Hand-over after the visit to the tomato grower

The customer runs heated glasshouses and can't find enough pickers. He wants a greenhouse tomato harvesting robot: a battery-driven machine that takes itself along the paths, picks ripe fruit with an arm and collects it in a crate. We expect to build ten a year. It is a premium product, and reliability counts for more than price.

What he told me:

- The concrete paths are 900 mm wide between the troughs, often wet and littered with leaves, with lips of up to 10 mm at the joints. The aisle at the row ends is 1.2 m wide, and the machine must get from one path to the next there.
- The fruit is 50 to 70 mm across and weighs up to 200 g. It hangs 0.7 to 1.1 m above the floor, up to 600 mm to either side of the path's middle. It is sold loose, so no bruises and no long stalks.
- Fruit goes into his 400 x 300 x 120 mm crates, which we may adapt. A full one loads the machine with 80 N, and he wants them full when they are changed by hand.
- He will try other tools too. The arm's tool face must follow ISO 9409-1-50-4-M6 and bear 5 kg besides the picking gear.
- 48 V supply, 4 hours on a charge, at least 0.8 m/s between picks.
- Under 150 kg, for his tail lift.
- Humid air up to 35 °C, with dripping water.
- A worker walks behind and must be able to stop it from there.
- If one axis of the arm fails, it must be exchanged on site without opening it.

We are a small special-machine builder with machining, sheet metal, welding and assembly. Foundries, moulders, printers, coaters, extruders, and suppliers of drives and electronics are within reach.

## Design

**A narrow path and an aisle with no room to turn**

The 1.2 m aisle settles the base. With the arm folded over the deck, the hand still stands some 0.58 m from the middle, so turning on the spot sweeps about 1.16 m and leaves no margin. Skid steering would also scrub its tyres at every row end. Mecanum wheels can move sideways, but wet leaves clog their rollers. I take four driven wheels that each steer ±90°, so the machine leaves one path, slides sideways and enters the next.

The body is 510 x 700 mm, with a track of 384 and a wheelbase of 460. Each wheel is a bought 250 mm hub motor with a solid tyre. Its 12 N m gives 96 N at the ground, or 384 N for four; 115 kg at 1 m/s² needs 115 N. At 460°/s it runs at 1.0 m/s. Turning a standing wheel loaded with 600 N takes about 0.8 x 600 x 0.052 / 4 = 6 N m, and the steering gearmotor is rated at 14.

On a rigid frame, a 10 mm lip would lift a wheel. Each leg therefore has two coil springs of 4 mm wire, 28 mm outside, with 12 working coils: 15 N/mm each, 30 a wheel. A lip under one wheel spreads as 2.5 mm over all four, which changes each load by about 76 N of 250. Travel is 14 mm up and 6 down. At full bump a wheel carries some 670 N, 67 mm from its two rods. That puts 22 N m into each rod's 10 mm shank, about 230 MPa plus the nut's preload, so the rods are 42CrMo4. Their fatigue at the shank's sharp shoulder, side loads included, has still to be worked out.

**An arm that wants to tip the base**

The arm stands at the front, 260 mm ahead of the middle, with the crate behind it. That keeps the picking space free, but the arm's axis lies 30 mm ahead of the front axle. Stretched forward with 5 kg besides hand and hose, I estimate 138 N m at the shoulder, or 14 kg·m. Thirty kilograms of arm, hand and load at 30 mm add 0.9. Against that stand about 90 kg of base at 230 mm, 20.7 kg·m, if its centre of mass lies near the middle. It stays down, but not by enough for fast swings. The controller holds the three large axes to 60°/s with half-second ramps, and the wheels run only with the arm folded. The shoulder's peak, 204 N m or 20.8 kg·m, would tip it, so the controller holds that drive to 170 N m: 17.3 kg·m, or 18.2 with the 0.9, against 20.7. Weighing the axle loads must show whether that limit can stay.

The links are 430 and 368.5 mm. The crop doesn't need that much: with the fruit about 210 mm beyond the flange, the flange has to be only 390 mm to the side and 430 above the shoulder. Emptying the hose, below, sets the length.

A complete bought arm would be less work. But then a failed axis usually means sending the arm away. I build six joints in two sizes from bought strain wave reducers, frameless motors, brakes and drives. Each joint is closed and wired on the bench, and ends in a screwed neck with a keyed plug and a hub with a keyed socket. The large motor gives 1.9 x 101 = 192 N m before losses, for a joint rated at 140. Reducer and seals may thus take 27%; whether they stay under that has to be measured, or the motor must grow. Its brake holds 1.6 x 101 = 162. The small joints are rated at 14 N m and 36 peak.

Ten robots need 60 T-shaped housings and ten elbows a year. Sand-cast A356 suits that: a pattern is cheap, and milling such hollow shapes from solid wastes most of the block. The casting keeps a 5 mm wall in the large size and 4 in the small, and machining is left to its three ends and the bores. Hubs, casings and lids are turned from 6061. The upper arm tube is 86 mm outside and 81 inside at its ends; 204 N m makes 15 MPa there, against a yield strength of about 240, so stiffness decides, not strength.

The arm stands on a 15 mm aluminium plate, held by four M8 screws to two steel bearers in the frame. When the arm stretches out diagonally, the peak moment puts 204 / 2 x √(1 / 0.12² + 1 / 0.144²) = 1,100 N on one screw. A kerb makes the plate a tray that drains over the front skirt.

**Taking the fruit without marking it**

A cutter leaves stalk, so the hand twists the fruit off. A 30 mm suction cup at 0.3 bar pulls 21 N and can pass on roughly 0.22 N m. Three soft fingers pressing 7.5 N each, at a friction of 0.7, hold 15.8 N and pass on 0.36 N m on a 46 mm fruit. The heaviest fruit weighs 2 N. Fingers win.

They are fin-ray fingers in TPU: two thin flanks joined by ribs, which wrap round what they press. One lead screw moves all three; its nut travels 10.3 mm, in 0.7 s. Closing on the smallest fruit takes about 3 x 7.5 x 58 / 15 = 87 N at its nut, over the 80 rated but under the 120 peak. Fruit from 46 to 80 mm fits. A second stepper twists the whole gripper.

**From hand to crate**

Carrying each fruit round to the crate means about 90° more base turn, 2 s each way at 60°/s, and it winds up the outside cables. Instead a servo swings a hose mouth under the fruit. A crossed roller bearing carries the mouth, so the servo only turns it.

The hose has a bore of 86 mm, lined with air bladders. A stage 312 mm long stops the fruit and then lets it go. For the fruit to roll out, the wrist lifts the mouth 665 mm above the crate's port. That is 1,381 above the floor and 709 above the shoulder, hence the long links. The lift gives back some of the time saved.

The port must lie low in the crate's wall, or the fruit drops inside. The price is that a second layer blocks it.

**Frame, skin and supply**

At ten a year I avoid press tools. The frame is welded from 25 x 2 mm square tube on a 4 mm laser-cut floor, all S235. Skirts are 1.5 mm and decks 2 mm DC01, laser-cut, with two corners rolled in each skirt, powder-coated and screwed on. Their 5 mm holes for M4 take up welding distortion. The springs are coiled; the other wheel parts and the hand's metal parts are turned, milled or laser-cut; the camera hood is printed in PA12. The fingers are the one moulded piece, in a simple mould with one slide.

A 48 V, 30 Ah pack lies in the middle of the floor and comes out through the left side. It holds 1,440 Wh, or 360 W over four hours. Computer, sensors, router, fans and relays take about 116 W, which leaves some 244 for moving.

A laser scanner looks ahead; a depth camera and a dome camera stand on the mast. Two stop buttons on the rear deck, one on the mast and one on the pendant act on a safety relay. It stops the drives on their ramps and opens both contactors a second later. The mast's button sits on a 3 mm steel plate, screwed to the clamp on the post; as its back is in the open, it is a type sealed on both sides.

Power and CAN run inside the arm, through hollow joints. Two tool cables run outside, with slack behind the hand. Each wheel cable hangs in a 380 mm loop, of which full lock takes 330.

**Building and mending it**

The welded frame takes steering units, legs and wheels first, then the electrics and battery, arm plate, skirts and decks. The arm goes up joint by joint from its foot. Crate stand, hand, mast and hose follow. To exchange an axis, one pulls back the rubber bands, undoes the neck screws and unplugs the leads. The grip motor comes off with its plate by four screws from the front, once fingers, palm and the spider between them are off; their pins are bonded in, so that is a job for the bench.

**Check against the hand-over note**

- Path, 900 mm: met in size. Folded, the hose bulges about 400 to the right and the elbow about 360 to the left, of 450 each way. Whether the machine holds its line within the 50 left over is to be tested.
- Aisle, 1.2 m: met in size, about 0.98 m long with the arm folded. The machine has to back out of each path, and only the dome camera can look behind; that is to be tested. Safety of people round it: missed. Safety laser scanners at two opposite corners must trip the safety relay before it reaches anyone; where they clear the steered wheels, how their fields fit between the troughs and what feeds them has to be worked out.
- 10 mm lips: met in travel, by the springing above; the rods' fatigue is open.
- Wet leaves: 1 m/s² takes a friction of 1 / 9.81 = 0.10. Whether the tyres find that, and what a lip asks on top, is to be tested.
- 0.8 m/s: met, 1.0.
- Under 150 kg: met on an estimate of 115; it may come out some 10 kg heavier, so it must be weighed.
- Fruit size and weight: met, 46 to 80 mm and 15.8 N of hold.
- Height and side reach: met by the arm, whose flange needs √(390² + 430²) = 580 mm from the shoulder, with links of 798; the hose's way through the crop is to be tested.
- No bruises: to be tested. A 200 g fruit falling 0.67 m brings 1.3 J, and the catch brakes it with 5 to 10 N. Over 145 mm that would take only 0.7 to 1.45 J. For 5 N to be enough it takes 1.3 / 5 = 0.26 m, so the catch is 312 mm long and takes 1.56 to 3.1 J. The price is that a fruit stopped at its upper end then rolls from up to 285 mm above the port, with at most 0.56 J.
- No long stalks: to be tested.
- Full crates: missed. The stand is laid out for 80 N, but the crate is changed after one layer, about 2.8 kg. The hose's end must rise with the fruit; whether the arm can lift the mouth as much higher has to be worked out.
- Tool face: met, with four M6 on a 50 mm circle, a 63 mm boss, a 31.5 mm recess and a 6 mm pin hole.
- 5 kg besides the picking gear: missed as a steady load. With the load's centre at the tool face, the shoulder is just inside its rating; the first wrist axis needs about 15.8 N m against 14 rated, though 36 peak. That axis needs the next larger reducer, which won't go into the small housing, and so a third size of joint. Forearm and hand must lose what this adds, as the shoulder has only 2 N m left, and that on an estimate; weighing must show whether they can.
- 48 V: met. Four hours: to be tested.
- Humidity and 35 °C: to be tested. Drips: missed. The deck's ports have only open grommets; soft putty, pressed in round the cables, must close them. Most boxes below it are sealed, potted or covered, and battery, rear fans, 24 V converter and the hand's servo are splash-proof or potted types. But control board, router, safety relay, hub and steering motors, scanner, cameras, pendant and all switches but the mast's stop button, and the other boxes on top of the deck, have no stated protection against drips. Those and the hand's steppers and bare encoder board need splash-proof types or housings; how the closed-in computer sheds its heat is still open.
- Stop from behind: the two buttons on the deck and the pendant's stop all lie less than 0.6 m above the floor, which is low for someone walking. So a third button faces back from the mast, 0.9 m up; reaching it at a walk is to be tested.
- Axis exchanged on site unopened: met by the plugs and neck screws; the time it takes is to be tested.
- Finding its own way and the ripe fruit: not shown. Scanner and cameras are there; the software has to be written and tried in the crop.
- Reliability: not shown. The life of reducers, bladders and outside cables has to be worked out, then proved in a long run.
- Price: not costed. Building our own joints is surely the dearest choice here.

The model doesn't yet have the safety scanners, the rising hose end, the larger wrist joint with what it asks of forearm and hand, the putty, or the rest of the drip protection; all are due before release.

design.py (build123d, millimetres) builds the pieces and their assembly, and ends with product, the parts list, where each made piece names the folder of its shop programs. Part 1 of 5:

FILE: design.py
"""Greenhouse tomato harvesting robot: a steered four-wheel base, a six-axis arm, a three-finger hand and a fruit hose.

x to the right, y forward, z up; the origin lies on the floor under the middle of the body.
"""
import math
from collections import defaultdict
from functools import cache
from types import SimpleNamespace

from build123d import *


# ---------------------------------------------------------------- body
BODY_W, BODY_L, BODY_R = 510, 700, 25
DECK_Z, SKIRT_Z = 530, 305
DECK_T, SKIRT_T, SEAM_Y, SEAM_GAP = 2, 1.5, 140, 0.5
EDGE_BREAK = 0.3  # on the open cut edges of skirts, panels, decks, floor and stand feet; it is cut, but not drawn
INNER_X, INNER_Y = BODY_W / 2 - SKIRT_T, BODY_L / 2 - SKIRT_T
FLOOR_T, FLOOR_Z, TOP_T, MAST_BEARER_T = 4, 311, 4, 8
TOP_Z = DECK_Z - DECK_T - TOP_T
TUBE, TUBE_WALL, RAIL_X = 25, 2, 130
TUBE_Z, END_Y = FLOOR_Z + TUBE, INNER_Y - TUBE / 2
CROSS_TUBE_L, END_POST_L = 2 * INNER_X, TOP_Z - TUBE_Z
END_TUBE_L, MID_RAIL_L, END_RAIL_L = 460, 2 * SEAM_Y - TUBE, END_Y - SEAM_Y - TUBE
BEARER_X, BEARER_H, CORNER_POST_X = 60, 20, 217.5
SKIRT_SCREWS_X, SKIRT_SCREW_Z = (-155, 0, 155), 319
SIDE_SCREWS_Z, SIDE_SCREW_OFF = (355, 505), 6.5
NOTCH_W, NOTCH_Y, NOTCH_Z = 162, 171, 517
STRIP_W, STRIP_T, STRIP_GAP = 8, 4, 2.8  # sponge strips round that notch, between the arm plate and deck and skirt
FAN, FAN_T, FAN_HOLES, FAN_X, FAN_Z, GUARD_T = 120, 38, 105, 150, 441, 10
LOUVRE, LOUVRE_CUT, LOUVRE_X, LOUVRE_Z = 148.5, 124, 139, 417
BUTTON_D, GROMMET_D = 22, 28
STOP_BUTTONS = [(-140, -302), (140, -302)]
SWITCH_Y, SWITCH_Z, PENDANT_H = 95, 498, 20
SOCKET_Y, ISOLATOR_L = 45, 40
PANEL_HOLE, RIVET_NUT_D, CLINCH_D = 5, 6, 5.4  # for M4; the panels' holes take up what welding pulls the frame
DECK_PORTS = [(-216, 62), (216, 62), (-112, -215), (112, -105), (112, -268)]
ROUND_PORTS, OBLONG_PORT = DECK_PORTS[:1] + DECK_PORTS[2:], (28, 40)
REAR_SEAM, ENGRAVED = (360, -333), (0.5, 0.3)  # the seam across the rear of the deck is an engraved line
SEAM_SCREWS = [(s * 175, SEAM_Y) for s in (-1, 1)]
MAIN_DECK_SCREWS = [(s * x, y) for s in (-1, 1) for x, y in ((245, -110), (245, 125), (180, -340), (56, -341))]
FRONT_DECK_SCREWS = [(s * x, y) for s in (-1, 1) for x, y in ((245, 155), (245, 315), (95, 340), (50, 147))]
ANTENNA_X, ANTENNA_Y, ANTENNA_Z, ANTENNA_PITCH, ANTENNA_FOOT = 230, -20, 24, 28, 26
BATTERY, BATTERY_POLES, BATTERY_GRIP = (200, 235, 140), (40, 95), (20, 110, 25)
STRAP_W, STRAP_T, STRAP_H, PAD = 40, 1.5, BATTERY[2] + 2, (20, 36, 3)
BOARD_W, BOARD_L, BOARD_T, BOARD_R, BOARD_HOLES, BOARD_LIFT = 100, 76, 1.6, 2, (92, 68), 10
BOARD_AT = Pos(72, -208) * Rot(0, 0, 90)
BOARD_PLUGS = {"supply": (-32, 29), "left fan": (-20, 29), "right fan": (-10.5, 29), "pump": (-1, 29), "valves": (15, 29), "coils": (32.5, 29), "bus": (41, -6),
               "servo": (-34, -29), "stop": (-21.5, -29), "button": (-9, -29), "left drives": (5, -29), "right drives": (19, -29), "computer": (32, -29)}
# Bought boxes with an ear at each end: size, places (x, y, turn), and the level that they stand on.
BOXES = {
    "Wheel driver": ((150, 97, 31), [(-196, 0, 90), (196, 0, 90)], FLOOR_Z),
    "Router": ((112, 85, 30), [(-70, -235, 90)], FLOOR_Z),
    "Converter 12 V": ((68, 60, 36), [(0, 288, 0)], FLOOR_Z),
    "Contactor": ((44, 42, 58), [(-96, 277, 90), (-96, 193, 90)], FLOOR_Z),
    "Precharge resistor": ((50, 30, 16), [(0, 178, 0)], FLOOR_Z),
    "Precharge relay": ((36, 26, 40), [(-31, 226, 90)], FLOOR_Z),
    "Precharge fuse": ((32, 22, 22), [(30, 226, 90)], FLOOR_Z),
    "Fuse block 12 V": ((42, 36, 24), [(83, -296, 0)], FLOOR_Z),
    "Safety relay": ((68, 45, 100), [(-189, -298, 0)], FLOOR_Z),
    "Fuse holder": ((50, 30, 28), [(96, 193, 90)], FLOOR_Z),
    "Fuse block": ((64, 36, 24), [(96, 277, 90)], FLOOR_Z),
    "Converter 24 V": ((135, 66, 55), [(-17, -167, 0)], DECK_Z),
    "Arm controller": ((180, 128, 47), [(0, -58, 0)], DECK_Z),
    "Air pump": ((64, 30, 32), [(45, 45, 0)], DECK_Z),
    "Valve block": ((50, 30, 36), [(-50, 45, 0)], DECK_Z),
    "Stepper driver": ((68, 32, 28), [(-50, 81, 0)], DECK_Z),
    "Computer": ((140, 44, 110), [(232, -199, 90)], DECK_Z),
}
EAR, EAR_T = 12, 3

# ---------------------------------------------------------------- wheel modules; local x points inboard from the steering axis
TRACK, WHEELBASE, WHEEL_D, TYRE_W, RIM_D = 384, 460, 250, 52, 198
AXLE_Z, AXLE_D, AXLE_FLATS = WHEEL_D / 2, 16, 14
FLOOR_PORTS = [(0, s * WHEELBASE / 2) for s in (-1, 1)]  # in line with the steering axes, so that both locks ask the same cable
LEG_X, ROD_Y, CARRIER_T, CARRIER_Z, CARRIER_FOOT = 67, 36, 20, 55, 15
SEAT_T, SPRING_D, SPRING_WIRE, SPRING_FREE, SPRING_COILS = 3, 28, 4, 106, 12  # as it stands, a pair of springs bears the 250 N on its wheel
DROOP, BUMP = 6, 14  # a wheel's travel down and up from there
FORK_Z, YOKE_Z, YOKE_T, FORK_D = 171, 278, 12, 28
SPRING_Z = CARRIER_Z + CARRIER_FOOT + SEAT_T
ROD_D, ROD_HEAD, BUSH_D, BUSH_L, BUFFER_D, BUFFER_T = 14, 4, 16, 10, 18, 3
FORK_BOLT, FORK_BOLT_L, FORK_PITCH, FORK_THREAD, ROD_THREAD = 20, 30, 1.5, 21, 20
FORK_FLATS, FORK_FLATS_L, ROD_KEY, ROD_KEY_L = 24, 12, 5, 7  # for the spanner and the key that hold tube and rod
ROD_HEAD_Z = YOKE_Z + YOKE_T - FORK_BOLT_L - BUMP - BUFFER_T - ROD_HEAD
FORK_STEP_Z = ROD_HEAD_Z - DROOP - BUFFER_T
STEER_D, STEER_H, STEER_PILOT, STEER_BEARINGS, STEER_SHOULDER = 80, 61, 51, (0, 32), 31
STEER_FOOT_R, STEER_MOTOR_R, STEER_FLANGE_R, STEER_SPIGOT = 33, 35, 20, 24
STEER_MOTOR_H, STEER_AXLE_D, STEER_KEY, STEER_KEY_TO, STEER_THREAD = 115, 14, 5, 9.3, 10

# ---------------------------------------------------------------- arm
ARM_Y, PLATE_Z, PLATE_T, RISER_H = 260, 503, 15, 34
PLATE_W, PLATE_SCREW_Y, SCANNER_ROOT = NOTCH_W + 2 * STRIP_W, 72, (76, 90)
KERB_H, KERB_R, PLATE_FLOOR = DECK_Z - DECK_T - STRIP_GAP - PLATE_Z - PLATE_T, 8.5, 4
FOOT_D, FOOT_R, FOOT_FLANGE, FOOT_BORE, FOOT_POCKET, RISER_BORE = 158, 66, 12, 88, (44, 38), 76  # foot: four M8 on 132
FOOT_PIN_R, FOOT_PIN_SEAT = 72, 8  # two 6 mm dowels clock the foot on the riser
ARM_PANEL = (150, 80, 88, 0.5)  # the blank panel on the upper arm: its start from the shoulder, length, angle round the tube, thickness
NAME_FLAT, NAME_FLAT_Y, NAME_FLAT_Z = 44, 63, 18  # the seat of the rating plate
ARM_Z, ARM_POST_L = PLATE_Z + PLATE_T + RISER_H, PLATE_Z - BEARER_H - TUBE_Z
SHOULDER_Z, UPPER_ARM, FOREARM, FLANGE_REACH = 120, 430, 368.5, 107
POSE = (20, 47, 125, -57, 33, 25)  # J1 to J6, from the arm standing straight up
SCANNER_Y, SCANNER_D, SCANNER_H, SCANNER_R, SCANNER_PLATE_T = 402, 102, 78, 40, 4
SLIP = 0.05  # off the shaft in a pilot or a bonded seat
BOND = 0.03  # play round a bearing ring that is set with retaining compound
TIGHT, K5 = 0.03, 0.01  # on a ground shaft: in a press fit, and under a bearing
BEARINGS = {"6005": (25, 47, 12), "6805": (25, 37, 7), "6804": (20, 32, 7), "6803": (17, 26, 5), "6800": (10, 19, 5), "RB2008": (20, 36, 8)}


def joint_size(**sizes):
    """One size of arm joint. z runs along its axis toward the output, from the neck's axis; x runs out of the neck."""
    j = SimpleNamespace(**sizes)
    j.front, j.cavity = j.out - 2, j.d - 2 * j.wall
    j.seal_z = j.front - OUTPUT_SEAL_W
    j.seat_z = j.seal_z - 0.5 - j.ring_m  # under the heads of the reducer's screws
    j.flange_z = j.seat_z - j.flange_t
    j.base_z = j.flange_z - j.reducer_l  # between reducer and motor casing
    j.hub_z = j.flange_z + j.proud
    j.web_z, j.hub_top = j.hub_z + j.web, j.out + j.deep
    j.hub_seal_z = j.hub_z - 2 - j.hub_seal[2]
    j.cam_z = j.hub_seal_z - 1  # front of the wave generator
    j.journal, j.bearing_d, j.bearing_w = BEARINGS[j.bearing]
    j.tail_journal, j.tail_d, j.tail_w = BEARINGS[j.tail]
    j.seat_d, j.tail_seat = j.bearing_d + BOND, j.tail_d + BOND
    j.front_bearing_z = j.base_z - 4  # it stands in a nose of the casing, inside the flexspline
    j.casing_seal_z = j.front_bearing_z + j.bearing_w + 2.5
    j.stator_z = j.front_bearing_z - 3
    j.plate_z = j.stator_z - j.stator_l - 2  # between casing and end plate
    j.rear_bearing_z = j.plate_z - j.bearing_w
    j.brake_z = j.rear_bearing_z - WAVE_H - 2
    j.ring_z = j.brake_z - j.brake_l - 5  # back of the motor encoder's ring
    j.cover_z = j.ring_z - 9
    j.board_z = j.cover_z - 6
    j.end_d = j.journal - 1  # seats of wave generator, brake disc and encoder ring
    j.plate_d = j.casing_d + 3  # end plate and brake cover
    j.cover_pilot = j.plate_d - 2 * COVER_LIP_T
    j.lead_r = (j.brake_d + j.stator_d - 2) / 4
    j.track_r = (j.encoder_d + j.end_d) / 4  # of both encoder rings
    return j


WAVE_H, WAVE_FREE, WAVE_W = 1, 2, 1.6  # the wave spring behind a motor's rear bearing: fitted height, free height, width
COVER_LIP_T, COVER_LIP_L = 1.25, 2  # the lip that centres a brake cover on its end plate
HEAD_PEGS, PEG_D, CAN_D, TUBE_NUT_T, OUTPUT_SEAL_W = [(3.5, -4), (3.5, 4)], 2, 2.4, 3, 3.5
HARNESS_SOCKET, HARNESS_PLUG, HARNESS_SCREW_R, HARNESS_EAR = (16, 9, 9), (16, 12, 11), 15, 1.5  # at every coupling of the arm
SHROUD_WALL, SHROUD_DEPTH, BELL_WEB, BELL_EYE, CAN_PLUG = 1.2, 7, 5, 22, (3.2, 4.2)
BELL_RELIEF = 0.3  # a bell's spigot ends so far short of the socket's floor, and only its shoulder seats
# The reducers are the long high-torque kind, SHG-25-2SH and SHG-14-2SH: reducer_l + proud = 37 and 28.5. A shaft seal is (shaft, seat, width).
LARGE = joint_size(  # J1 to J3
    name="Large", d=122, wall=5, rear=-59, lid=-83, lid_dish=96, out=69, neck=82, neck_d=116, neck_bore=98, socket=104, deep=12, web=9, pocket=88,
    radial_m=4, radial_l=12, radial_n=8, seal_d=111, flange_t=6, pilot=92, ring_m=4, ring_l=40, ring_n=12, ring_r=51,
    reducer_d=110, reducer_l=27, race_d=88, spline_d=64, proud=10, hub_m=5, hub_l=20, hub_n=8, hub_r=38, cam_l=10, hub_seal=(22, 28, 4), casing_seal=(25, 32, 4),
    casing_d=92, stator_d=76, stator_l=30, rotor_d=45, bearing="6805", tail="6803", shaft_d=28.5, shaft_bore=19, tube_d=18, tube_bore=14,
    tie_m=4, tie_l=45, tie_r=42, brake_d=62, brake_l=13, brake_m=3, brake_screw=20, brake_r=26.5, encoder_d=40,
    tube_pitch=1, tube_nut=22, wave_t=0.5, sleeve=5, way_d=12, way_r=29, core=3.2, phase=2.6, power_plug=(10.2, 5.2),
    rated=140, peak=204, size=25, amps=24, band="#c4c4c6 rubber", motor="1.9 N m 600 W", hold=1.6, grams=dict(ring=850, output=460, cam=130, stator=470, rotor=130, brake=190, disc=35, encoder=14, drive=85, nut=4.5, wave=0.7))
SMALL = joint_size(  # J4 to J6
    name="Small", d=80, wall=4, rear=-48, lid=-72, lid_dish=46, out=58, neck=56, neck_d=76, neck_bore=61, socket=66, deep=10, web=7, pocket=55,
    radial_m=3, radial_l=10, radial_n=6, seal_d=71, flange_t=5, pilot=58, ring_m=3, ring_l=35, ring_n=6, ring_r=32,
    reducer_d=70, reducer_l=21, race_d=54, spline_d=41, proud=7.5, hub_m=3, hub_l=16, hub_n=6, hub_r=23.5, cam_l=8, hub_seal=(15, 21, 3), casing_seal=(17, 23, 3),
    casing_d=60, stator_d=50, stator_l=20, rotor_d=29, bearing="6803", tail="6800", shaft_d=19.5, shaft_bore=13, tube_d=12, tube_bore=8,
    tie_m=3, tie_l=40, tie_r=27.5, brake_d=38, brake_l=12, brake_m=2.5, brake_screw=16, brake_r=15.8, encoder_d=25,
    tube_pitch=0.5, tube_nut=12, wave_t=0.3, sleeve=4, way_d=10, way_r=18.5, core=2.6, phase=1.6, power_plug=(6.4, 3.8),
    rated=14, peak=36, size=14, amps=6, band="#7d1a30 rubber", motor="0.35 N m 110 W", hold=0.25, grams=dict(ring=265, output=140, cam=45, stator=130, rotor=40, brake=70, disc=12, encoder=5, drive=45, nut=1.1, wave=0.3))
RATIO, LID_T, LID_LAP, BLEND, RELIEF = 101, 4, 3, 4, 5
GASKET_T, GASKET_GAP, LIP_SQUEEZE = 1.4, 1, 0.13
BAND_FIT = 0.982  # a rubber band is moulded under size, and stretched on
SHOULDER_OFF, WRIST_OFF = LARGE.neck + LARGE.out, SMALL.neck + SMALL.out
FOOT_H = SHOULDER_Z - LARGE.out
UPPER = SimpleNamespace(joint=LARGE, d=86, bore=81, bell=28, collar=10, plug=20, pin_at=12)
FORE = SimpleNamespace(joint=SMALL, d=65, bore=60, bell=16, collar=6, plug=20, pin_at=12)
ELBOW_REACH, ELBOW_BORE, ELBOW_SEAT = 118, 48, 71
UPPER.length = UPPER_ARM - 2 * (LARGE.neck + UPPER.bell)
FORE.length = FOREARM - ELBOW_REACH - SMALL.neck - FORE.bell
# The elbow's control rows: a point of its crook and one of its back (along the forearm, along J3), and its half width.
ELBOW_SKIN = [((60, ELBOW_SEAT), (-60, ELBOW_SEAT), 60), ((60, 42), (-62, -40), 63), ((70, 36), (22, -48), 44), ((ELBOW_REACH, 34), (ELBOW_REACH, -34), 34)]
ELBOW_ROOM = [((49, ELBOW_SEAT), (-49, ELBOW_SEAT), 49), ((56, 34), (-59, -35), 60), ((67, 32), (25, -44), 41), ((ELBOW_REACH, 24), (ELBOW_REACH, -24), 24)]
ISO_R, ISO_RECESS, ISO_BOSS, ISO_PIN = 25, 31.5, 63, 6  # ISO 9409-1-50-4-M6
FLANGE_PORT_Z, TOOL_SOCKET_ANGLE, GUIDE_BUTTON_ANGLE, GUIDE_BUTTON_D = -24, -40, 60, 12

# ---------------------------------------------------------------- hand; z runs out of the flange, y away from the hose bracket
ADAPTER_D, ADAPTER_T, BRACKET_SCREWS = 70, 10, (56, 15)
BRACKET_T, BRACKET_W, BRACKET_R, SHELF_Y, SHELF_END, SHELF_R, GUSSET = 3, 76, 45, -82, 84, 25, 34
NEMA, NEMA_HOLES, NEMA_PILOT, NEMA_CAP, TWIST_L, GRIP_L = 42, 31, 22, 12, 55, 34  # NEMA 17
TWIST_Z, TIE_SCREW_L, TIE_HEAD = ADAPTER_T + BRACKET_T + TWIST_L, 50, 6
DISC_D, TWIST_HOUSING_T, TWIST_NECK, TWIST_FLANGE_T, GRIP_PLATE_T, GRIP_PLATE_R = 62, 14, 8, 5, 3.5, 27.5
MAGNET_BORE, MAGNET_T = 51, 3  # the twist encoder's ring
GRIP_PILOT, ACCESS_D, SNAP_RING = 20, 6, (22.7, 19.2, 1.2)  # snap ring SW 20: outside, groove, thickness
GRIP_Z = TWIST_Z + TWIST_HOUSING_T + TWIST_NECK + TWIST_FLANGE_T + GRIP_PLATE_T + GRIP_L
PIVOT_R, PIVOT_Z, PUSH_R, PIN_D, PIN_SEAT, HOLDER_T, FORK_GAP, FORK_DEPTH = 31, 19, 16, 3, 3.03, 6, 6.2, 8
PALM_T, PALM_D, POST_W, POST_L, SPIDER_T, SPIDER_D, LUG_W, NUT_R = 4, 54, 14, 10, 8, 24, 12, 8
FINGER_OPEN, FINGER_L, FINGER_W, FINGER_ROOT, FINGER_SCREWS = 26, 100, 18, 11, (15, 22)
FINGER_BASE, FINGER_FLANK, FINGER_RIB, FINGER_RIBS, FINGER_DRAFT = 28, 2, 1.5, range(38, 80, 10), 1
FINGER_FACE, FINGER_BACK = [(-9, FINGER_BASE), (-4.5, 58), (-8.5, FINGER_L)], [(11, FINGER_BASE), (7.5, 60), (-5.5, FINGER_L)]  # three points of each arc
FINGER_SLOT = (8.4, HOLDER_T + 0.3, 26.4)
PUSH_Z = PIVOT_Z + (PIVOT_R - PUSH_R) * math.tan(math.radians(FINGER_OPEN))
NUT_L, SCREW_LEAD = 10, 2
GRIP_TRAVEL = PUSH_Z - SPIDER_T / 2 - NUT_L - 2
FINGER_SHUT = math.ceil(math.degrees(math.atan2(PIVOT_Z - PUSH_Z + GRIP_TRAVEL, PIVOT_R - PUSH_R)))
SERVO_Z, SERVO_HOLES, SERVO_OFF, HORN_D, HORN_R, HORN_DROP = 42, (49.5, 10), 10, 24, 7, 15.5
BLOCK_D, BLOCK_T, BLOCK_POSTS, BLOCK_POST_L = 58, 10, (30, 38), 12  # the swing's own bearing under the shelf
SWING_DROP = BRACKET_T + BLOCK_POST_L + BLOCK_T + 1
TWIST, SWING, SWING_R, SWING_T, MOUTH_R = 5, 130, 175, 2.5, 57
SWING_HOLES = [(x, s * 50) for s in (-1, 1) for x in range(116, 152, 7)]
SWING_SCREWS = [hole for k, hole in enumerate(SWING_HOLES) if k % 6 in (1, 5)]

# ---------------------------------------------------------------- crate, hose and mast
CRATE, CRATE_Y, CRATE_Z, CRATE_INSET, CRATE_WALL = (400, 300, 120), -150, 655, 10, 3
PORT_Y, PORT_Z, PORT_D = -25, 61, 91.5  # the hose snaps into the port between two of its crests
STAND_X, STAND_Y, STAND_LEG, STAND_FOOT_T, TRAY_T, TAB_X = 165, 130, 20, 4, 2, 172
STAND_LEG_L = CRATE_Z - TRAY_T - DECK_Z - STAND_FOOT_T
STAND_FOOT, STAND_FOOT_AT, STAND_SCREWS = (50, 316), (7, 26), [(21, -90), (21, 150)]
HOSE_D, HOSE_ROOT, HOSE_BORE, HOSE_PITCH, HOSE_INSIDE = 93, 90, 86, 12, 36
HOSE_STRAIGHT = (5, 2)  # pitches at the crate and at the mouth
BLADDERS, BLADDER_ARC, BLADDER_STEM, BLADDER_LIFT, BLADDER_T, FILM = (-90, 30, 150), 27, 5, 0.4, 1.6, 0.3
NIPPLE_AT, NIPPLE_L, DUCT_ARC, DUCT_T = 4, 9, 8, 0.6
# The bladders' two stages: their first and last station along the bore from the crate, and the angle of their nipple and duct
CATCH, GUIDE = SimpleNamespace(first=7, last=20, angle=0), SimpleNamespace(first=21, last=-4, angle=-30)
TIES, TIE_R, TIE_W, TIE_T = 6, 49, 2.5, 0.8
HOSE_WAY = [(306, -152, 676), (353, -55, 588), (328, 90, 556), (255, 215, 588), (166, 304, 672), (108, 321, 758)]
MAST_Y, MAST_PLATE_T, MAST_FOOT, MAST_SCREWS = -350, 6, 84, 62
MAST_PLATE_SCREWS = [(-30, 72), (30, 72)]
POST_D, POST_WALL, POST_TOP, COLLAR_D, COLLAR_H, MAST_FOOT_T, COLLAR_SLIT_Z = 40, 3, 932, 64, 67, 10, 27
COLLAR_SCREWS_Z, COLLAR_HINGE, COLLAR_NOTCH, SLIT = (38, 56), 4, 10, 2.5
TUBE_PLAY, LEAD_IN = 0.3, 1  # in the bores that take stock tube, which strays 0.2
POLE_D, POLE_WALL, POLE_X, POLE_Z = 25, 2, -168, (757, 1268)
RAIL_Z, RAIL_END, CLAMP_H = 818, 160, 36
POST_CLAMP = SimpleNamespace(bore=POST_D, w=52, rail=35, pinch=11)
POLE_CLAMP = SimpleNamespace(bore=POLE_D, w=36, rail=27, pinch=8)
RAIL_L, POLE_L = RAIL_END - POLE_X + POLE_CLAMP.w / 2, POLE_Z[1] - POLE_Z[0]
CAMERA_Z, CAMERA_YAW, CAMERA, CAMERA_SCREWS = 1210, -35, (90, 25, 25), 45
CAMERA_CLAMP, HOOD, HOOD_X, HOOD_WALL = (56, 39, 15), (130, 38, 38), 17, 3
MAST_STOP_PLATE, MAST_STOP_SCREWS, MAST_STOP_H = (52, 102, 3), (20, 8), 80  # heights count from the middle of the post clamp
DOME_LEAD, CONNECTORS_Z = (-45, MAST_Y + 30), (862, 690)
DOME_PLATE_D, DOME_PLATE_T, DOME_SCREW_R, DOME_BASE_H, DOME_R, DOME_RISE = 90, 6, 36, 76, 47, 12

# ---------------------------------------------------------------- standard sizes
PITCH = {2.5: 0.45, 3: 0.5, 4: 0.7, 5: 0.8, 6: 1, 8: 1.25, 10: 1.5}
CLEAR = {2.5: 2.9, 3: 3.4, 4: 4.5, 5: 5.5, 6: 6.6, 8: 9, 10: 11}
CAP_HEAD = {2.5: 4.5, 3: 5.5, 4: 7, 5: 8.5, 6: 10, 8: 13}
KEY = {2.5: 2, 3: 2.5, 4: 3, 5: 4, 6: 5, 8: 6}
SUNK = 2.24  # countersunk head over thread diameter
CUT = Mode.SUBTRACT
HERE = [Pos()]
FLIP = Rot(180, 0, 0)


# ================================================================ features that many pieces share
def frame(origin, z, x):
    return Plane(origin, x_dir=x, z_dir=z).location


def spots(points, z=0):
    return [Pos(x, y, z) for x, y in points]


def grid(dx, dy, z=0):
    return spots([(sx * dx / 2, sy * dy / 2) for sx in (-1, 1) for sy in (-1, 1)], z)


def circle(r, count, z=0, start=0):
    return [Rot(0, 0, start + 360 * k / count) * Pos(r, 0, z) for k in range(count)]


def radial(r, count, z=0, start=0):
    """Places round a cylinder whose z points outward."""
    return [at * Rot(0, 90, 0) for at in circle(r, count, z, start)]


def below(places):
    """The same places, worked from the other side."""
    return [at * FLIP for at in places]


def on(base, places, lift=0):
    return [base * at * Pos(0, 0, lift) for at in places]


def outline(corners, plane=Plane.XY):
    """A sketch through corners (u, v). A third number rounds that corner, or chamfers it if negative."""
    points, ends, edges = [Vector(c[0], c[1]) for c in corners], [], []
    for k, corner in enumerate(corners):
        p, size = points[k], corner[2] if len(corner) > 2 else 0
        back, ahead = (points[k - 1] - p).normalized(), (points[(k + 1) % len(points)] - p).normalized()
        half = math.radians(back.get_angle(ahead)) / 2
        leg = size / math.tan(half) if size > 0 else -size
        crown = p + (back + ahead).normalized() * (size / math.sin(half) - size) if size > 0 else None
        ends.append((p + back * leg, crown, p + ahead * leg))
    for k, (start, crown, end) in enumerate(ends):
        if (start - ends[k - 1][2]).length > 1e-6:
            edges.append(Edge.make_line(ends[k - 1][2], start))
        if (end - start).length > 1e-6:
            edges.append(Edge.make_line(start, end) if crown is None else Edge.make_three_point_arc(start, crown, end))
    return Face(Wire(edges)).moved(plane.location)


def turn(profile, mode=Mode.ADD):
    """Revolves corners (diameter, z, round or chamfer) about z."""
    revolve(outline([(d / 2, *rest) for d, *rest in profile], Plane.XZ), Axis.Z, mode=mode)


def rod(d, z0, z1, at=HERE, mode=Mode.ADD):
    with Locations(*on(Pos(), at, (z0 + z1) / 2)):
        Cylinder(d / 2, abs(z1 - z0), mode=mode)


def slab(w, length, z0, z1, at=HERE, r=0, mode=Mode.ADD):
    """A block w x length from z0 to z1, its upright edges rounded by r."""
    face = outline([(sx * w / 2, sy * length / 2, r) for sx, sy in ((-1, -1), (1, -1), (1, 1), (-1, 1))], Plane.XY.offset(z0))
    with Locations(*at):
        add(Solid.extrude(face, (0, 0, z1 - z0)), mode=mode)


def sink_profile(places, profile):
    """Cuts a hole of this profile (diameter, depth) down from each place."""
    corners = [(0, -profile[0][1]), *[(d / 2, -z) for d, z in profile]] + [(0, -profile[-1][1])] * (profile[-1][0] > 0)
    with Locations(*places):
        add(Solid.revolve(outline(corners, Plane.XZ), 360, Axis.Z), mode=CUT)


def drill(places, d, depth, blind=False):
    sink_profile(places, [(d, 0), (d, depth)] + [(0, depth + 0.3 * d)] * blind)


def countersink(places, m, depth, lead=0):
    """Clearance for a countersunk screw whose head lies flush with the place."""
    top = SUNK * m
    sink_profile(places, [(top + 2 * lead, -lead), (CLEAR[m], (top - CLEAR[m]) / 2), (CLEAR[m], depth)])


def tap(places, m, depth, blind=False):
    """A coarse thread; a blind one is drilled three pitches deeper."""
    core, floor = round(m - PITCH[m], 1), depth + 3 * PITCH[m]
    sink_profile(places, [(m, 0), (m, depth)] + [(core, depth), (core, floor), (0, floor + 0.3 * core)] * blind)


def hexagon(flats, z0, z1, at=HERE, mode=Mode.ADD):
    corners = [(flats / math.sqrt(3) * math.cos(k * math.pi / 3), flats / math.sqrt(3) * math.sin(k * math.pi / 3)) for k in range(6)]
    with Locations(*at):
        add(Solid.extrude(outline(corners, Plane.XY.offset(z0)), (0, 0, z1 - z0)), mode=mode)


def folded(line, t, r, plane):
    """The section of a sheet t thick that lies left of a line of square bends, inside radius r."""
    points = [Vector(*p) for p in line]
    ways = [(b - a).normalized() for a, b in zip(points, points[1:])]
    lefts = [Vector(-w.Y, w.X) * t for w in ways]
    turns = [0, *(a.cross(b).Z for a, b in zip(ways, ways[1:])), 0]
    shifts = [lefts[0], *(a + b for a, b in zip(lefts, lefts[1:])), lefts[-1]]
    near = [(p.X, p.Y, 0 if not k else r + t * (k > 0)) for p, k in zip(points, turns)]
    far = [((p + s).X, (p + s).Y, 0 if not k else r + t * (k < 0)) for p, s, k in zip(points, shifts, turns)]
    return outline(near + far[::-1], plane)


# ================================================================ standard parts
@cache
def make_screw(kind, m, length):
    with BuildPart() as screw:
        tip = [(m, -length, -0.12 * m), (0, -length)]
        if kind == "Cap":
            top, key = m, KEY[m]
            turn([(0, top), (CAP_HEAD[m], top, -0.1 * m), (CAP_HEAD[m], 0), (m, 0), *tip])
        elif kind == "Button":
            top, key = 0.55 * m, 0.65 * m
            turn([(0, top), (m, top), (1.7 * m, 0.22 * m), (1.9 * m, 0.08 * m), (1.9 * m, 0), (m, 0), *tip])
        elif kind == "Sunk":
            top, key = 0, 0.65 * m
            turn([(0, 0), (SUNK * m, 0), (m, -0.62 * m), *tip])
        else:
            top, key = 0, m / 2
            turn([(0, 0), (m, 0), *tip])
        hexagon(key, top - 0.4 * m, top, mode=CUT)
    return screw.part


@cache
def make_tie_screw():
    """Its head is smaller than the countersink, and lies that much under z = 0."""
    top = (TIE_HEAD - 3 * SUNK) / 2
    with BuildPart() as screw:
        turn([(0, top), (TIE_HEAD, top), (3, top - (TIE_HEAD - 3) / 2), (3, top - TIE_SCREW_L, -0.4), (0, top - TIE_SCREW_L)])
        hexagon(2, top - 1.2, top, mode=CUT)
    return screw.part


@cache
def make_nut(m, flats, height):
    with BuildPart() as nut:
        hexagon(flats, 0, height)
        turn([(m, 0), (flats, 0), (1.2 * flats, 0.12 * height), (1.2 * flats, 0.88 * height), (flats, height), (m, height)], Mode.INTERSECT)
    return nut.part


@cache
def make_stiff_nut(m, flats, metal, height):
    with BuildPart() as nut:
        add(make_nut(m, flats, metal))
        turn([(m, metal), (0.94 * flats, metal), (0.8 * flats, height), (m, height)])
    return nut.part


@cache
def make_clinch_nut():
    with BuildPart() as nut:
        turn([(4, -0.9), (CLINCH_D, -0.9), (CLINCH_D, 0), (7.9, 0), (7.9, 2), (4, 2)])
    return nut.part


@cache
def make_rivet_nut():  # the bulge that setting raises behind the wall is left off
    with BuildPart() as nut:
        turn([(4, 0), (RIVET_NUT_D, 0), (RIVET_NUT_D, -10, -0.4), (4, -10)])
    return nut.part


@cache
def make_ring(d, bore, length):
    """A plain ring standing on z = 0: washers, bushes, gaskets, bands, and the room that a coil spring takes."""
    with BuildPart() as ring:
        turn([(bore, 0), (d, 0), (d, length), (bore, length)])
    return ring.part


@cache
def make_bearing(number, outer):
    bore, d, width = BEARINGS[number]
    race = bore + 0.32 * (d - bore)
    return make_ring(d, race + 0.6, width) if outer else make_ring(race, bore, width)


@cache
def make_dowel(d, length):
    with BuildPart() as dowel:
        turn([(0, 0), (d, 0, -0.3), (d, length, -0.3), (0, length)])
    return dowel.part


@cache
def make_standoff(length, stud):
    with BuildPart() as standoff:
        hexagon(5, 0, length)
        rod(3, -stud, 0)
        drill([Pos(0, 0, length)], 3, 7)
    return standoff.part


@cache
def make_grommet(panel):
    with BuildPart() as grommet:
        turn([(23, -panel - 1.5), (GROMMET_D + 3, -panel - 1.5), (GROMMET_D + 3, -panel), (GROMMET_D, -panel), (GROMMET_D, 0), (GROMMET_D + 4, 0), (GROMMET_D + 4, 2, 1), (23, 2, 1)])
    return grommet.part


@cache
def make_edging():
    w, length = OBLONG_PORT
    with BuildPart() as edging:
        slab(w + 4, length + 4, 0, 2, r=5)
        slab(w, length, -DECK_T, 0, r=3)
        slab(w + 3, length + 3, -DECK_T - 1.5, -DECK_T, r=4.5)
        slab(w - 5, length - 5, -DECK_T - 1.5, 2, r=2, mode=CUT)
    return edging.part


# ================================================================ frame and shell
WHEELS = [(sx * TRACK / 2, sy * WHEELBASE / 2) for sy in (1, -1) for sx in (-1, 1)]


def box_places(name):
    _, places, level = BOXES[name]
    return [Pos(x, y, level) * Rot(0, 0, angle) for x, y, angle in places]


def ear_holes(name):
    return spots([(s * (BOXES[name][0][0] + EAR) / 2, 0) for s in (-1, 1)])


def box_holes(level):
    """The ear screws of all boxes on this level, from its upper face at z = 0."""
    return [Pos(0, 0, -level) * at * hole for name in BOXES if BOXES[name][2] == level for at in box_places(name) for hole in ear_holes(name)]


def mast_screws():
    """Those that reach through the deck, and those that end in the mast plate."""
    flange = grid(MAST_SCREWS, MAST_SCREWS)
    return flange[1::2], flange[::2]


def mast_holes():
    return on(Pos(0, MAST_Y), mast_screws()[0] + spots(MAST_PLATE_SCREWS))


def stand_feet():
    return [Pos(s * STAND_X, CRATE_Y, DECK_Z) for s in (-1, 1)]


def stand_screws():
    return [(s * (STAND_X + x), CRATE_Y + y) for s in (-1, 1) for x, y in STAND_SCREWS]


def antenna_brackets():
    return [Pos(s * ANTENNA_X, ANTENNA_Y, DECK_Z) * Rot(0, 0, 90 - 90 * s) for s in (-1, 1)]


ANTENNA_SCREWS = spots([(-ANTENNA_FOOT + 9, s * 42) for s in (-1, 1)])
ANTENNAS = [frame((0, (k - 1.5) * ANTENNA_PITCH, ANTENNA_Z), (1, 0, 0), (0, 0, 1)) for k in range(4)]
END_TUBE_NUTS = [frame((TUBE / 2, SKIRT_SCREW_Z - FLOOR_Z - TUBE / 2, END_TUBE_L / 2 + x), (1, 0, 0), (0, 0, 1)) for x in SKIRT_SCREWS_X]
MID_RAIL_NUTS = [frame((0, TUBE / 2, MID_RAIL_L / 2 + s * STRAP_W / 4), (0, 1, 0), (0, 0, 1)) for s in (-1, 1)]
SIDE_POST_NUTS = [frame((TUBE / 2, s * SIDE_SCREW_OFF, z - TUBE_Z), (1, 0, 0), (0, 0, 1)) for z in SIDE_SCREWS_Z for s in (-1, 1)]


def deck_nuts():
    return box_holes(DECK_Z) + spots(stand_screws()) + [Pos(0, 0, -DECK_Z) * at * hole for at in antenna_brackets() for hole in ANTENNA_SCREWS]


@cache
def make_floor():
    with BuildPart() as floor:
        slab(2 * INNER_X - 1, 2 * INNER_Y - 1, -FLOOR_T, 0, r=BODY_R - 2)
        drill(spots(WHEELS), STEER_PILOT + 0.3, FLOOR_T)
        drill([at * hole for at in spots(WHEELS) for hole in circle(STEER_FOOT_R, 4, 0, 45)], CLEAR[6], FLOOR_T)
        drill(spots(FLOOR_PORTS), GROMMET_D, FLOOR_T)
        slab(150, 190, -FLOOR_T, 0, r=20, mode=CUT)
        tap(box_holes(FLOOR_Z), 4, FLOOR_T)
        tap(on(BOARD_AT, grid(*BOARD_HOLES)), 3, FLOOR_T)
    return floor.part


@cache
def make_top_frame():
    """A rim and two bars to screw the decks to, with a tongue under the mast."""
    x, end, bar, tongue = INNER_X - 16.5, END_Y - TUBE / 2, SEAM_Y + 12, MAST_Y + MAST_PLATE_SCREWS[0][1] + 12
    rear = [(x, -bar, 6), (x, -end, 6), (40, -end, 6), (40, tongue, 6)]
    with BuildPart() as top:
        slab(2 * INNER_X - 1, 2 * INNER_Y - 1, -TOP_T, 0, r=BODY_R - 2)
        extrude(outline(rear + [(-u, v, r) for u, v, r in rear[::-1]]), TOP_T, both=True, mode=CUT)
        slab(2 * x, 2 * (SEAM_Y - 12), -TOP_T, 0, r=6, mode=CUT)
        slab(2 * x, end - bar, -TOP_T, 0, [Pos(0, (end + bar) / 2)], r=6, mode=CUT)
        slab(PLATE_W + 2, 2 * TUBE, -TOP_T, 0, [Pos(0, END_Y)], mode=CUT)
        tap(spots(MAIN_DECK_SCREWS + FRONT_DECK_SCREWS + SEAM_SCREWS), 4, TOP_T)
        drill(mast_holes(), CLEAR[6], TOP_T)
    return top.part


@cache
def make_mast_bearer():
    """Welded between the two rear posts, under the top frame's tongue; it takes the mast's moment and its screws."""
    rear, front = 0.5 - INNER_Y, MAST_Y + MAST_PLATE_SCREWS[0][1] + 12
    with BuildPart() as bearer:
        slab(2 * BEARER_X - TUBE, front - rear, -MAST_BEARER_T, 0, [Pos(0, (front + rear) / 2)], r=2)
        tap(mast_holes(), 6, MAST_BEARER_T)
    return bearer.part


@cache
def make_tube(length, size=TUBE):
    """Square steel tube along z."""
    with BuildPart() as tube:
        slab(size, size, 0, length, r=TUBE_WALL + 0.5)
        slab(size - 2 * TUBE_WALL, size - 2 * TUBE_WALL, 0, length, r=0.5, mode=CUT)
    return tube.part


@cache
def make_end_tube():
    with BuildPart() as tube:
        add(make_tube(END_TUBE_L))
        drill(END_TUBE_NUTS, RIVET_NUT_D, TUBE_WALL)
    return tube.part


@cache
def make_mid_rail():
    with BuildPart() as tube:
        add(make_tube(MID_RAIL_L))
        drill(MID_RAIL_NUTS, RIVET_NUT_D, TUBE_WALL)
    return tube.part


@cache
def make_side_post():
    with BuildPart() as post:
        add(make_tube(END_POST_L))
        drill(SIDE_POST_NUTS, RIVET_NUT_D, TUBE_WALL)
    return post.part


@cache
def make_bearer():
    with BuildPart() as bearer:
        slab(TUBE, END_Y - SEAM_Y + TUBE, -BEARER_H, 0)
        tap(spots([(0, ARM_Y - (END_Y + SEAM_Y) / 2 + s * PLATE_SCREW_Y) for s in (-1, 1)]), 8, 14, blind=True)
    return bearer.part


def skirt_screws():
    """Round a skirt, which is drawn at the front: along its lower edge, then on its two returns."""
    return ([frame((x, BODY_L / 2, SKIRT_SCREW_Z), (0, 1, 0), (1, 0, 0)) for x in SKIRT_SCREWS_X]
            + [frame((s * BODY_W / 2, SEAM_Y + SIDE_SCREW_OFF, z), (s, 0, 0), (0, 1, 0)) for s in (-1, 1) for z in SIDE_SCREWS_Z])


def skirt_openings(x, z):
    return [frame((s * x, BODY_L / 2, z), (0, 1, 0), (-1, 0, 0)) for s in (-1, 1)]


@cache
def make_skirt(front):
    x, y0, y1 = BODY_W / 2, SEAM_Y + SEAM_GAP / 2, BODY_L / 2
    with BuildPart() as skirt:
        extrude(folded([(x, y0), (x, y1), (-x, y1), (-x, y0)], SKIRT_T, BODY_R - SKIRT_T, Plane.XY.offset(SKIRT_Z)), DECK_Z - DECK_T - SKIRT_Z, dir=(0, 0, 1))
        drill(skirt_screws(), PANEL_HOLE, SKIRT_T)
        if front:
            slab(LOUVRE_CUT, LOUVRE_CUT, -SKIRT_T, 0, skirt_openings(LOUVRE_X, LOUVRE_Z), r=1, mode=CUT)
            slab(NOTCH_W, 4 * SKIRT_T, NOTCH_Z, DECK_Z, [Pos(0, y1)], mode=CUT)
        else:
            drill(skirt_openings(FAN_X, FAN_Z), FAN - 6, SKIRT_T)
            drill([at * hole for at in skirt_openings(FAN_X, FAN_Z) for hole in grid(FAN_HOLES, FAN_HOLES)], CLEAR[4], SKIRT_T)
    return skirt.part


def panel_screws():
    return spots([(s * (SEAM_Y - SIDE_SCREW_OFF), z) for s in (-1, 1) for z in SIDE_SCREWS_Z])


@cache
def make_side_panel():
    """Drawn flat: x along the body, y up from the ground, the outer face at z = 0."""
    with BuildPart() as panel:
        slab(2 * SEAM_Y - SEAM_GAP, DECK_Z - DECK_T - SKIRT_Z, -SKIRT_T, 0, [Pos(0, (DECK_Z - DECK_T + SKIRT_Z) / 2)], r=1)
        drill(panel_screws(), PANEL_HOLE, SKIRT_T)
        drill(spots([(-SWITCH_Y, SWITCH_Z), (-SOCKET_Y, SWITCH_Z)]), BUTTON_D + 0.3, SKIRT_T)
    return panel.part


@cache
def make_main_deck():
    x, y = BODY_W / 2, SEAM_Y - SEAM_GAP
    with BuildPart() as deck:
        extrude(outline([(-x, -BODY_L / 2, BODY_R), (x, -BODY_L / 2, BODY_R), (x, y, 1), (-x, y, 1)]), DECK_T, dir=(0, 0, -1))
        drill(spots(MAIN_DECK_SCREWS + SEAM_SCREWS), PANEL_HOLE, DECK_T)
        drill(mast_holes(), CLEAR[6], DECK_T)
        drill(spots(STOP_BUTTONS), BUTTON_D + 0.3, DECK_T)
        drill(spots(ROUND_PORTS), GROMMET_D, DECK_T)
        slab(*OBLONG_PORT, -DECK_T, 0, spots(DECK_PORTS[1:2]), r=3, mode=CUT)
        drill(deck_nuts(), CLINCH_D, DECK_T)
        slab(REAR_SEAM[0], ENGRAVED[0], -ENGRAVED[1], 0, [Pos(0, REAR_SEAM[1])], mode=CUT)
    return deck.part


@cache
def make_front_deck():
    half = [(BODY_W / 2, SEAM_Y + SEAM_GAP, 1), (BODY_W / 2, BODY_L / 2, BODY_R), (NOTCH_W / 2, BODY_L / 2, 1), (NOTCH_W / 2, NOTCH_Y, 3)]
    with BuildPart() as deck:
        extrude(outline(half + [(-x, y, r) for x, y, r in half[::-1]]), DECK_T, dir=(0, 0, -1))
        drill(spots(FRONT_DECK_SCREWS + SEAM_SCREWS), PANEL_HOLE, DECK_T)
    return deck.part


def strap_screws():
    return grid(2 * RAIL_X, STRAP_W / 2, TUBE + STRAP_T)


@cache
def make_battery_strap():
    x, top, end = BATTERY[0] / 2 + 2, STRAP_H, RAIL_X + 10
    with BuildPart() as strap:
        extrude(folded([(-end, TUBE), (-x, TUBE), (-x, top), (x, top), (x, TUBE), (end, TUBE)], STRAP_T, STRAP_T, Plane.XZ), STRAP_W / 2, both=True)
        drill(strap_screws(), PANEL_HOLE, STRAP_T)
    return strap.part


@cache
def make_antenna_bracket():
    with BuildPart() as bracket:
        extrude(folded([(-ANTENNA_FOOT, 0), (0, 0), (0, ANTENNA_Z + 9)], DECK_T, DECK_T, Plane.XZ), 2 * ANTENNA_PITCH, both=True)
        drill(on(Pos(), ANTENNA_SCREWS, DECK_T), CLEAR[4], DECK_T)
        drill(ANTENNAS, CLEAR[6], DECK_T)
    return bracket.part


@cache
def make_control_board():
    with BuildPart() as board:
        slab(BOARD_W, BOARD_L, 0, BOARD_T, r=BOARD_R)
        drill(grid(*BOARD_HOLES, BOARD_T), 3.2, BOARD_T)
    return board.part


# ---------------------------------------------------------------- bought for the body
@cache
def make_box(name):
    w, length, h = BOXES[name][0]
    with BuildPart() as box:
        slab(w, length, 0, h, r=3)
        slab(w + 2 * EAR, min(length, 60), 0, EAR_T, r=3)
        drill(on(Pos(), ear_holes(name), EAR_T), CLEAR[4], EAR_T)
        if name == "Computer":  # cooling fins on its outer side, behind a perforated strip at each end
            slab(w - 4, 10, 0, 3, [Pos(0, 5 - length / 2, z) for z in range(12, h - 6, 6)], mode=CUT)
            drill([frame((s * w / 2, y - length / 2, z + 1.5), (s, 0, 0), (0, 0, 1)) for s in (-1, 1) for y in (5.5, 10, 14.5) for z in range(12, h - 6, 6)], 2.6, 2.5)
        else:  # two terminal strips
            slab(w - 10, 8, h, h + 6, spots([(0, s * (length / 2 - 6)) for s in (-1, 1)]))
    return box.part


@cache
def make_battery():
    w, length, h = BATTERY
    with BuildPart() as battery:
        slab(w, length, 0, h, r=8)
        slab(2 * BATTERY_GRIP[0], BATTERY_GRIP[1], 0, BATTERY_GRIP[2], spots([(s * w / 2, 0) for s in (-1, 1)], h - 45), mode=CUT)
        rod(16, h, h + 14, spots([(s * BATTERY_POLES[0], BATTERY_POLES[1]) for s in (-1, 1)]))
    return battery.part


@cache
def make_pad():
    with BuildPart() as pad:
        slab(*PAD[:2], 0, PAD[2])
    return pad.part


@cache
def make_fan():
    with BuildPart() as fan:
        for z in (0, FAN_T - 4):
            slab(FAN, FAN, z, z + 4, r=5)
        rod(FAN - 1, 0, FAN_T)
        rod(FAN - 5, 0, FAN_T, mode=CUT)
        rod(46, 1, FAN_T - 3)
        slab(FAN - 3, 4, 1, 3, circle(0, 2, 0, 45)[:1] + [Rot(0, 0, -45)])
        slab(36, 30, -0.6, 0.6, [at * Rot(40, 0, 0) for at in circle(36, 7, FAN_T / 2)])
        drill(grid(FAN_HOLES, FAN_HOLES, FAN_T), CLEAR[4], FAN_T)
    return fan.part


@cache
def make_fan_guard():
    with BuildPart() as guard:
        slab(FAN + 3, FAN + 3, 0, GUARD_T, r=3)
        rod(FAN - 4, 0, GUARD_T, mode=CUT)
        for d in range(40, FAN - 10, 11):
            add(make_ring(d + 2, d - 2, 2).moved(Pos(0, 0, GUARD_T - 2)))
        rod(30, GUARD_T - 2, GUARD_T)
        slab(FAN - 2, 2.5, GUARD_T - 3, GUARD_T, circle(0, 8)[:4])
        countersink(grid(FAN_HOLES, FAN_HOLES, GUARD_T), 4, GUARD_T)
    return guard.part


@cache
def make_louvre():
    """Thirteen slats on a frame; its collar snaps into the panel by a barb on each side."""
    slats, collar = 13, LOUVRE_CUT - 0.4
    pitch = (LOUVRE - 4) / slats
    with BuildPart() as louvre:
        slab(LOUVRE, LOUVRE, 0, 3, r=1)
        slab(collar, collar, -18, 0, r=1)
        slab(collar - 3, collar - 3, -18, 3, mode=CUT)
        for k in range(slats):
            y = -LOUVRE / 2 + k * pitch
            extrude(outline([(y, 9), (y + 3, 9), (y + pitch + 3, 2.5), (y + pitch - 2, 2.5)], Plane.YZ), LOUVRE / 2, both=True)
        for side in (Plane.XZ, Plane.XZ.rotated((0, 0, 180))):
            extrude(outline([(collar / 2, -SKIRT_T), (collar / 2 + 0.8, -SKIRT_T), (collar / 2, -6)], side), 8, both=True)
    return louvre.part

@cache
def make_button(kind):
    """A panel unit for a 22 mm hole; the panel's face is at z = 0."""
    with BuildPart() as button:
        turn([(0, -30), (19, -30), (19, -12), (BUTTON_D, -12), (BUTTON_D, 0), (26, 0), (26, 3, -1), (0, 3)])
        if kind == "stop":
            turn([(0, 3), (16, 3), (16, 9), (32, 9), (32, 20, 4), (0, 22)])
        elif kind == "socket":
            turn([(0, 3), (24, 3), (24, 6, 1), (0, 6)])
        else:
            turn([(0, 3), (20, 3), (20, 6, 2), (0, 6)])
    return button.part


@cache
def make_isolator():
    """It comes through the panel from behind; the panel's face is at z = 0."""
    with BuildPart() as isolator:
        turn([(0, -ISOLATOR_L), (44, -ISOLATOR_L, 2), (44, -SKIRT_T), (BUTTON_D, -SKIRT_T), (BUTTON_D, 5, -0.5), (0, 5)])
        slab(19, 6, 5, 12, r=2)
    return isolator.part


@cache
def make_antenna():
    """An SMA bulkhead through the bracket, a knuckle, and a flat paddle that stands along x."""
    with BuildPart() as antenna:
        rod(6, -9, 0)
        turn([(0, 0), (9, 0), (9, 6), (13, 6), (13, 32), (0, 32)])
        slab(148, 9, 30, 47, [Pos(66, 0)], r=4)
    return antenna.part


PENDANT_KEYS = spots([(x, y) for x in (-13, 13) for y in (-44, -20, 4)], PENDANT_H - 6)


@cache
def make_pendant():
    with BuildPart() as pendant:
        extrude(outline([(-27, -64, 12), (27, -64, 12), (28, 24), (23, 64, 18), (-23, 64, 18), (-28, 24)]), PENDANT_H, dir=(0, 0, 1))
        chamfer(pendant.edges().group_by(Axis.Z)[-1], 3)
        rod(18.4, 0, 6, PENDANT_KEYS, CUT)
    return pendant.part


@cache
def make_knob(d, h):
    with BuildPart() as knob:
        turn([(0, 0), (d, 0), (d, h, min(h / 3, 2)), (0, h)])
    return knob.part


@cache
def make_scanner(part):
    """The laser scanner's foot, window and finned top."""
    with BuildPart() as scanner:
        if part == "foot":
            turn([(0, 0), (SCANNER_D, 0, -1), (SCANNER_D, 14), (0, 14)])
            drill(below(circle(SCANNER_R, 4, 0, 45)), 4, 9)
        elif part == "window":
            rod(SCANNER_D - 1, 14, 62)
        else:
            turn([(0, 62), (SCANNER_D, 62), (SCANNER_D, SCANNER_H, 6), (0, SCANNER_H)])
            slab(10, 2.5, 69, SCANNER_H, circle(SCANNER_D / 2, 48), mode=CUT)
    return scanner.part


# ================================================================ wheel module
FORKS = [(LEG_X, s * ROD_Y) for s in (-1, 1)]
YOKE_TOP = YOKE_Z + YOKE_T


@cache
def make_steering_housing():
    d, width = BEARINGS["6005"][1] + BOND, BEARINGS["6005"][2]
    low, high = STEER_BEARINGS[0] + width, STEER_BEARINGS[1]
    with BuildPart() as housing:
        turn([(d, -3, -0.5), (STEER_PILOT, -3, -0.5), (STEER_PILOT, 0), (STEER_D, 0, -0.5), (STEER_D, STEER_H, -0.5), (50, STEER_H, -0.5), (50, high + width + 1),
              (d, high + width + 1, -0.5), (d, high), (41, high), (41, low), (d, low)])
        tap(below(circle(STEER_FOOT_R, 4, 0, 45)), 6, 14, blind=True)
        tap(circle(STEER_MOTOR_R, 4, STEER_H, 45), 5, 12, blind=True)
    return housing.part


@cache
def make_steering_shaft():
    """z = 0 is the shoulder under the lower bearing. An M25 x 1.5 thread at the top takes the lock nut."""
    bore, flange, top = BEARINGS["6005"][0], YOKE_TOP - FLOOR_Z, 53
    with BuildPart() as shaft:
        turn([(STEER_AXLE_D, flange - 8), (STEER_SPIGOT, flange - 8, -0.5), (STEER_SPIGOT, flange), (56, flange, -0.5), (56, flange + 10, -0.5), (STEER_SHOULDER, flange + 10, 2),
              (STEER_SHOULDER, 0), (bore + K5, 0), (bore + K5, top - STEER_THREAD - 1), (bore, top - STEER_THREAD), (bore, top, -1), (STEER_AXLE_D, top, -0.5)])
        slab(STEER_KEY_TO, STEER_KEY, flange - 8, top, [Pos(STEER_KEY_TO / 2, 0)], mode=CUT)
        tap(below(circle(STEER_FLANGE_R, 4, flange, 45)), 6, 10)
    return shaft.part


@cache
def make_steering_spacer():
    """As long as the housing's web. It stands between the inner rings, so that neither the press nor the lock nut bears on the balls."""
    bore, length = BEARINGS["6005"][0] + 0.2, STEER_BEARINGS[1] - STEER_BEARINGS[0] - BEARINGS["6005"][2]
    with BuildPart() as spacer:
        turn([(bore, 0, -0.3), (STEER_SHOULDER, 0, -0.3), (STEER_SHOULDER, length, -0.3), (bore, length, -0.3)])
    return spacer.part


@cache
def make_lock_nut():
    with BuildPart() as nut:
        turn([(25, 0), (32, 0), (38, 2), (38, 9), (25, 9)])
        slab(4, 5, 0, 9, circle(19, 4), mode=CUT)
    return nut.part


@cache
def make_steering_motor(output):
    with BuildPart() as motor:
        if output:
            rod(STEER_AXLE_D - 0.02, -30, 10)
            rod(30, 10, 20)
            slab(4, STEER_KEY - 0.02, -28, -9, [Pos(7, 0)])
        else:
            slab(62, 62, 0, 8, r=4)
            turn([(0, -3), (50 - SLIP, -3), (50 - SLIP, 0), (60, 0), (60, STEER_MOTOR_H, -2), (0, STEER_MOTOR_H)])
            turn([(0, -3), (STEER_AXLE_D + 0.1, -3), (STEER_AXLE_D + 0.1, 9.9), (30.1, 9.9), (30.1, 20.1), (0, 20.1)], CUT)
            drill(circle(STEER_MOTOR_R, 4, 8, 45), CLEAR[5], 8)
    return motor.part


@cache
def make_yoke():
    lobe = ROD_Y + 20
    with BuildPart() as yoke:
        extrude(outline([(-34, -30, 26), (30, -30, 20), (LEG_X - 22, -lobe, 14), (LEG_X + 19, -lobe, 18), (LEG_X + 19, lobe, 18), (LEG_X - 22, lobe, 14), (30, 30, 20), (-34, 30, 26)]), YOKE_T, dir=(0, 0, 1))
        drill([Pos(0, 0, YOKE_T)], STEER_SPIGOT + 0.3, YOKE_T)
        drill(circle(STEER_FLANGE_R, 4, YOKE_T, 45), CLEAR[6], YOKE_T)
        drill(spots(FORKS, YOKE_T), FORK_BOLT + 0.5, YOKE_T)
    return yoke.part


@cache
def make_fork_tube():
    """Two bushes guide the rod; a buffer on the step above them stops its head, and an M20 x 1.5 bolt holds the tube under the yoke."""
    length, step, core = YOKE_Z - FORK_Z, FORK_STEP_Z - FORK_Z, FORK_BOLT - FORK_PITCH
    with BuildPart() as tube:
        turn([(BUSH_D, 0, -0.5), (FORK_D, 0, -0.5), (FORK_D, length, -0.5), (FORK_BOLT, length), (FORK_BOLT, length - FORK_THREAD),
              (core, length - FORK_THREAD), (core, step), (BUSH_D, step)])
        slab(FORK_D, 4, length - FORK_FLATS_L, length, spots([(0, s * (FORK_FLATS / 2 + 2)) for s in (-1, 1)]), mode=CUT)
    return tube.part


@cache
def make_fork_bolt():
    with BuildPart() as bolt:
        hexagon(30, 0, 12.5)
        turn([(0, 0), (FORK_BOLT, 0), (FORK_BOLT, -FORK_BOLT_L, -1), (0, -FORK_BOLT_L)])
    return bolt.part


@cache
def make_fork_rod():
    """z = 0 is the shoulder on the spring seat; the end takes an M10 nut, and a key in its socket holds it meanwhile."""
    head, end = ROD_HEAD_Z - SPRING_Z, -SEAT_T - CARRIER_FOOT - 14
    with BuildPart() as fork_rod:
        turn([(0, end), (10, end, -1), (10, 0), (ROD_D - SLIP, 0, -0.3), (ROD_D - SLIP, head), (BUFFER_D, head), (BUFFER_D, head + ROD_HEAD, -0.5), (0, head + ROD_HEAD)])
        drill(below([Pos(0, 0, end)]), ROD_KEY, ROD_KEY_L + 2, blind=True)
        hexagon(ROD_KEY, end, end + ROD_KEY_L, mode=CUT)
    return fork_rod.part


@cache
def make_spring():
    return make_ring(SPRING_D, SPRING_D - 2 * SPRING_WIRE, FORK_Z - SPRING_Z)


@cache
def make_spring_seat():
    boss = SPRING_D - 2 * SPRING_WIRE - 0.6
    with BuildPart() as seat:
        turn([(10.2, 0), (SPRING_D, 0, -0.5), (SPRING_D, SEAT_T), (boss, SEAT_T), (boss, SEAT_T + 6, -1), (ROD_D + 0.3, SEAT_T + 6, -0.3), (ROD_D + 0.3, SEAT_T), (10.2, SEAT_T)])
    return seat.part


def carrier_rod_holes():
    return [frame((s * ROD_Y, CARRIER_Z + CARRIER_FOOT - AXLE_Z, 0), (0, 1, 0), (1, 0, 0)) for s in (-1, 1)]
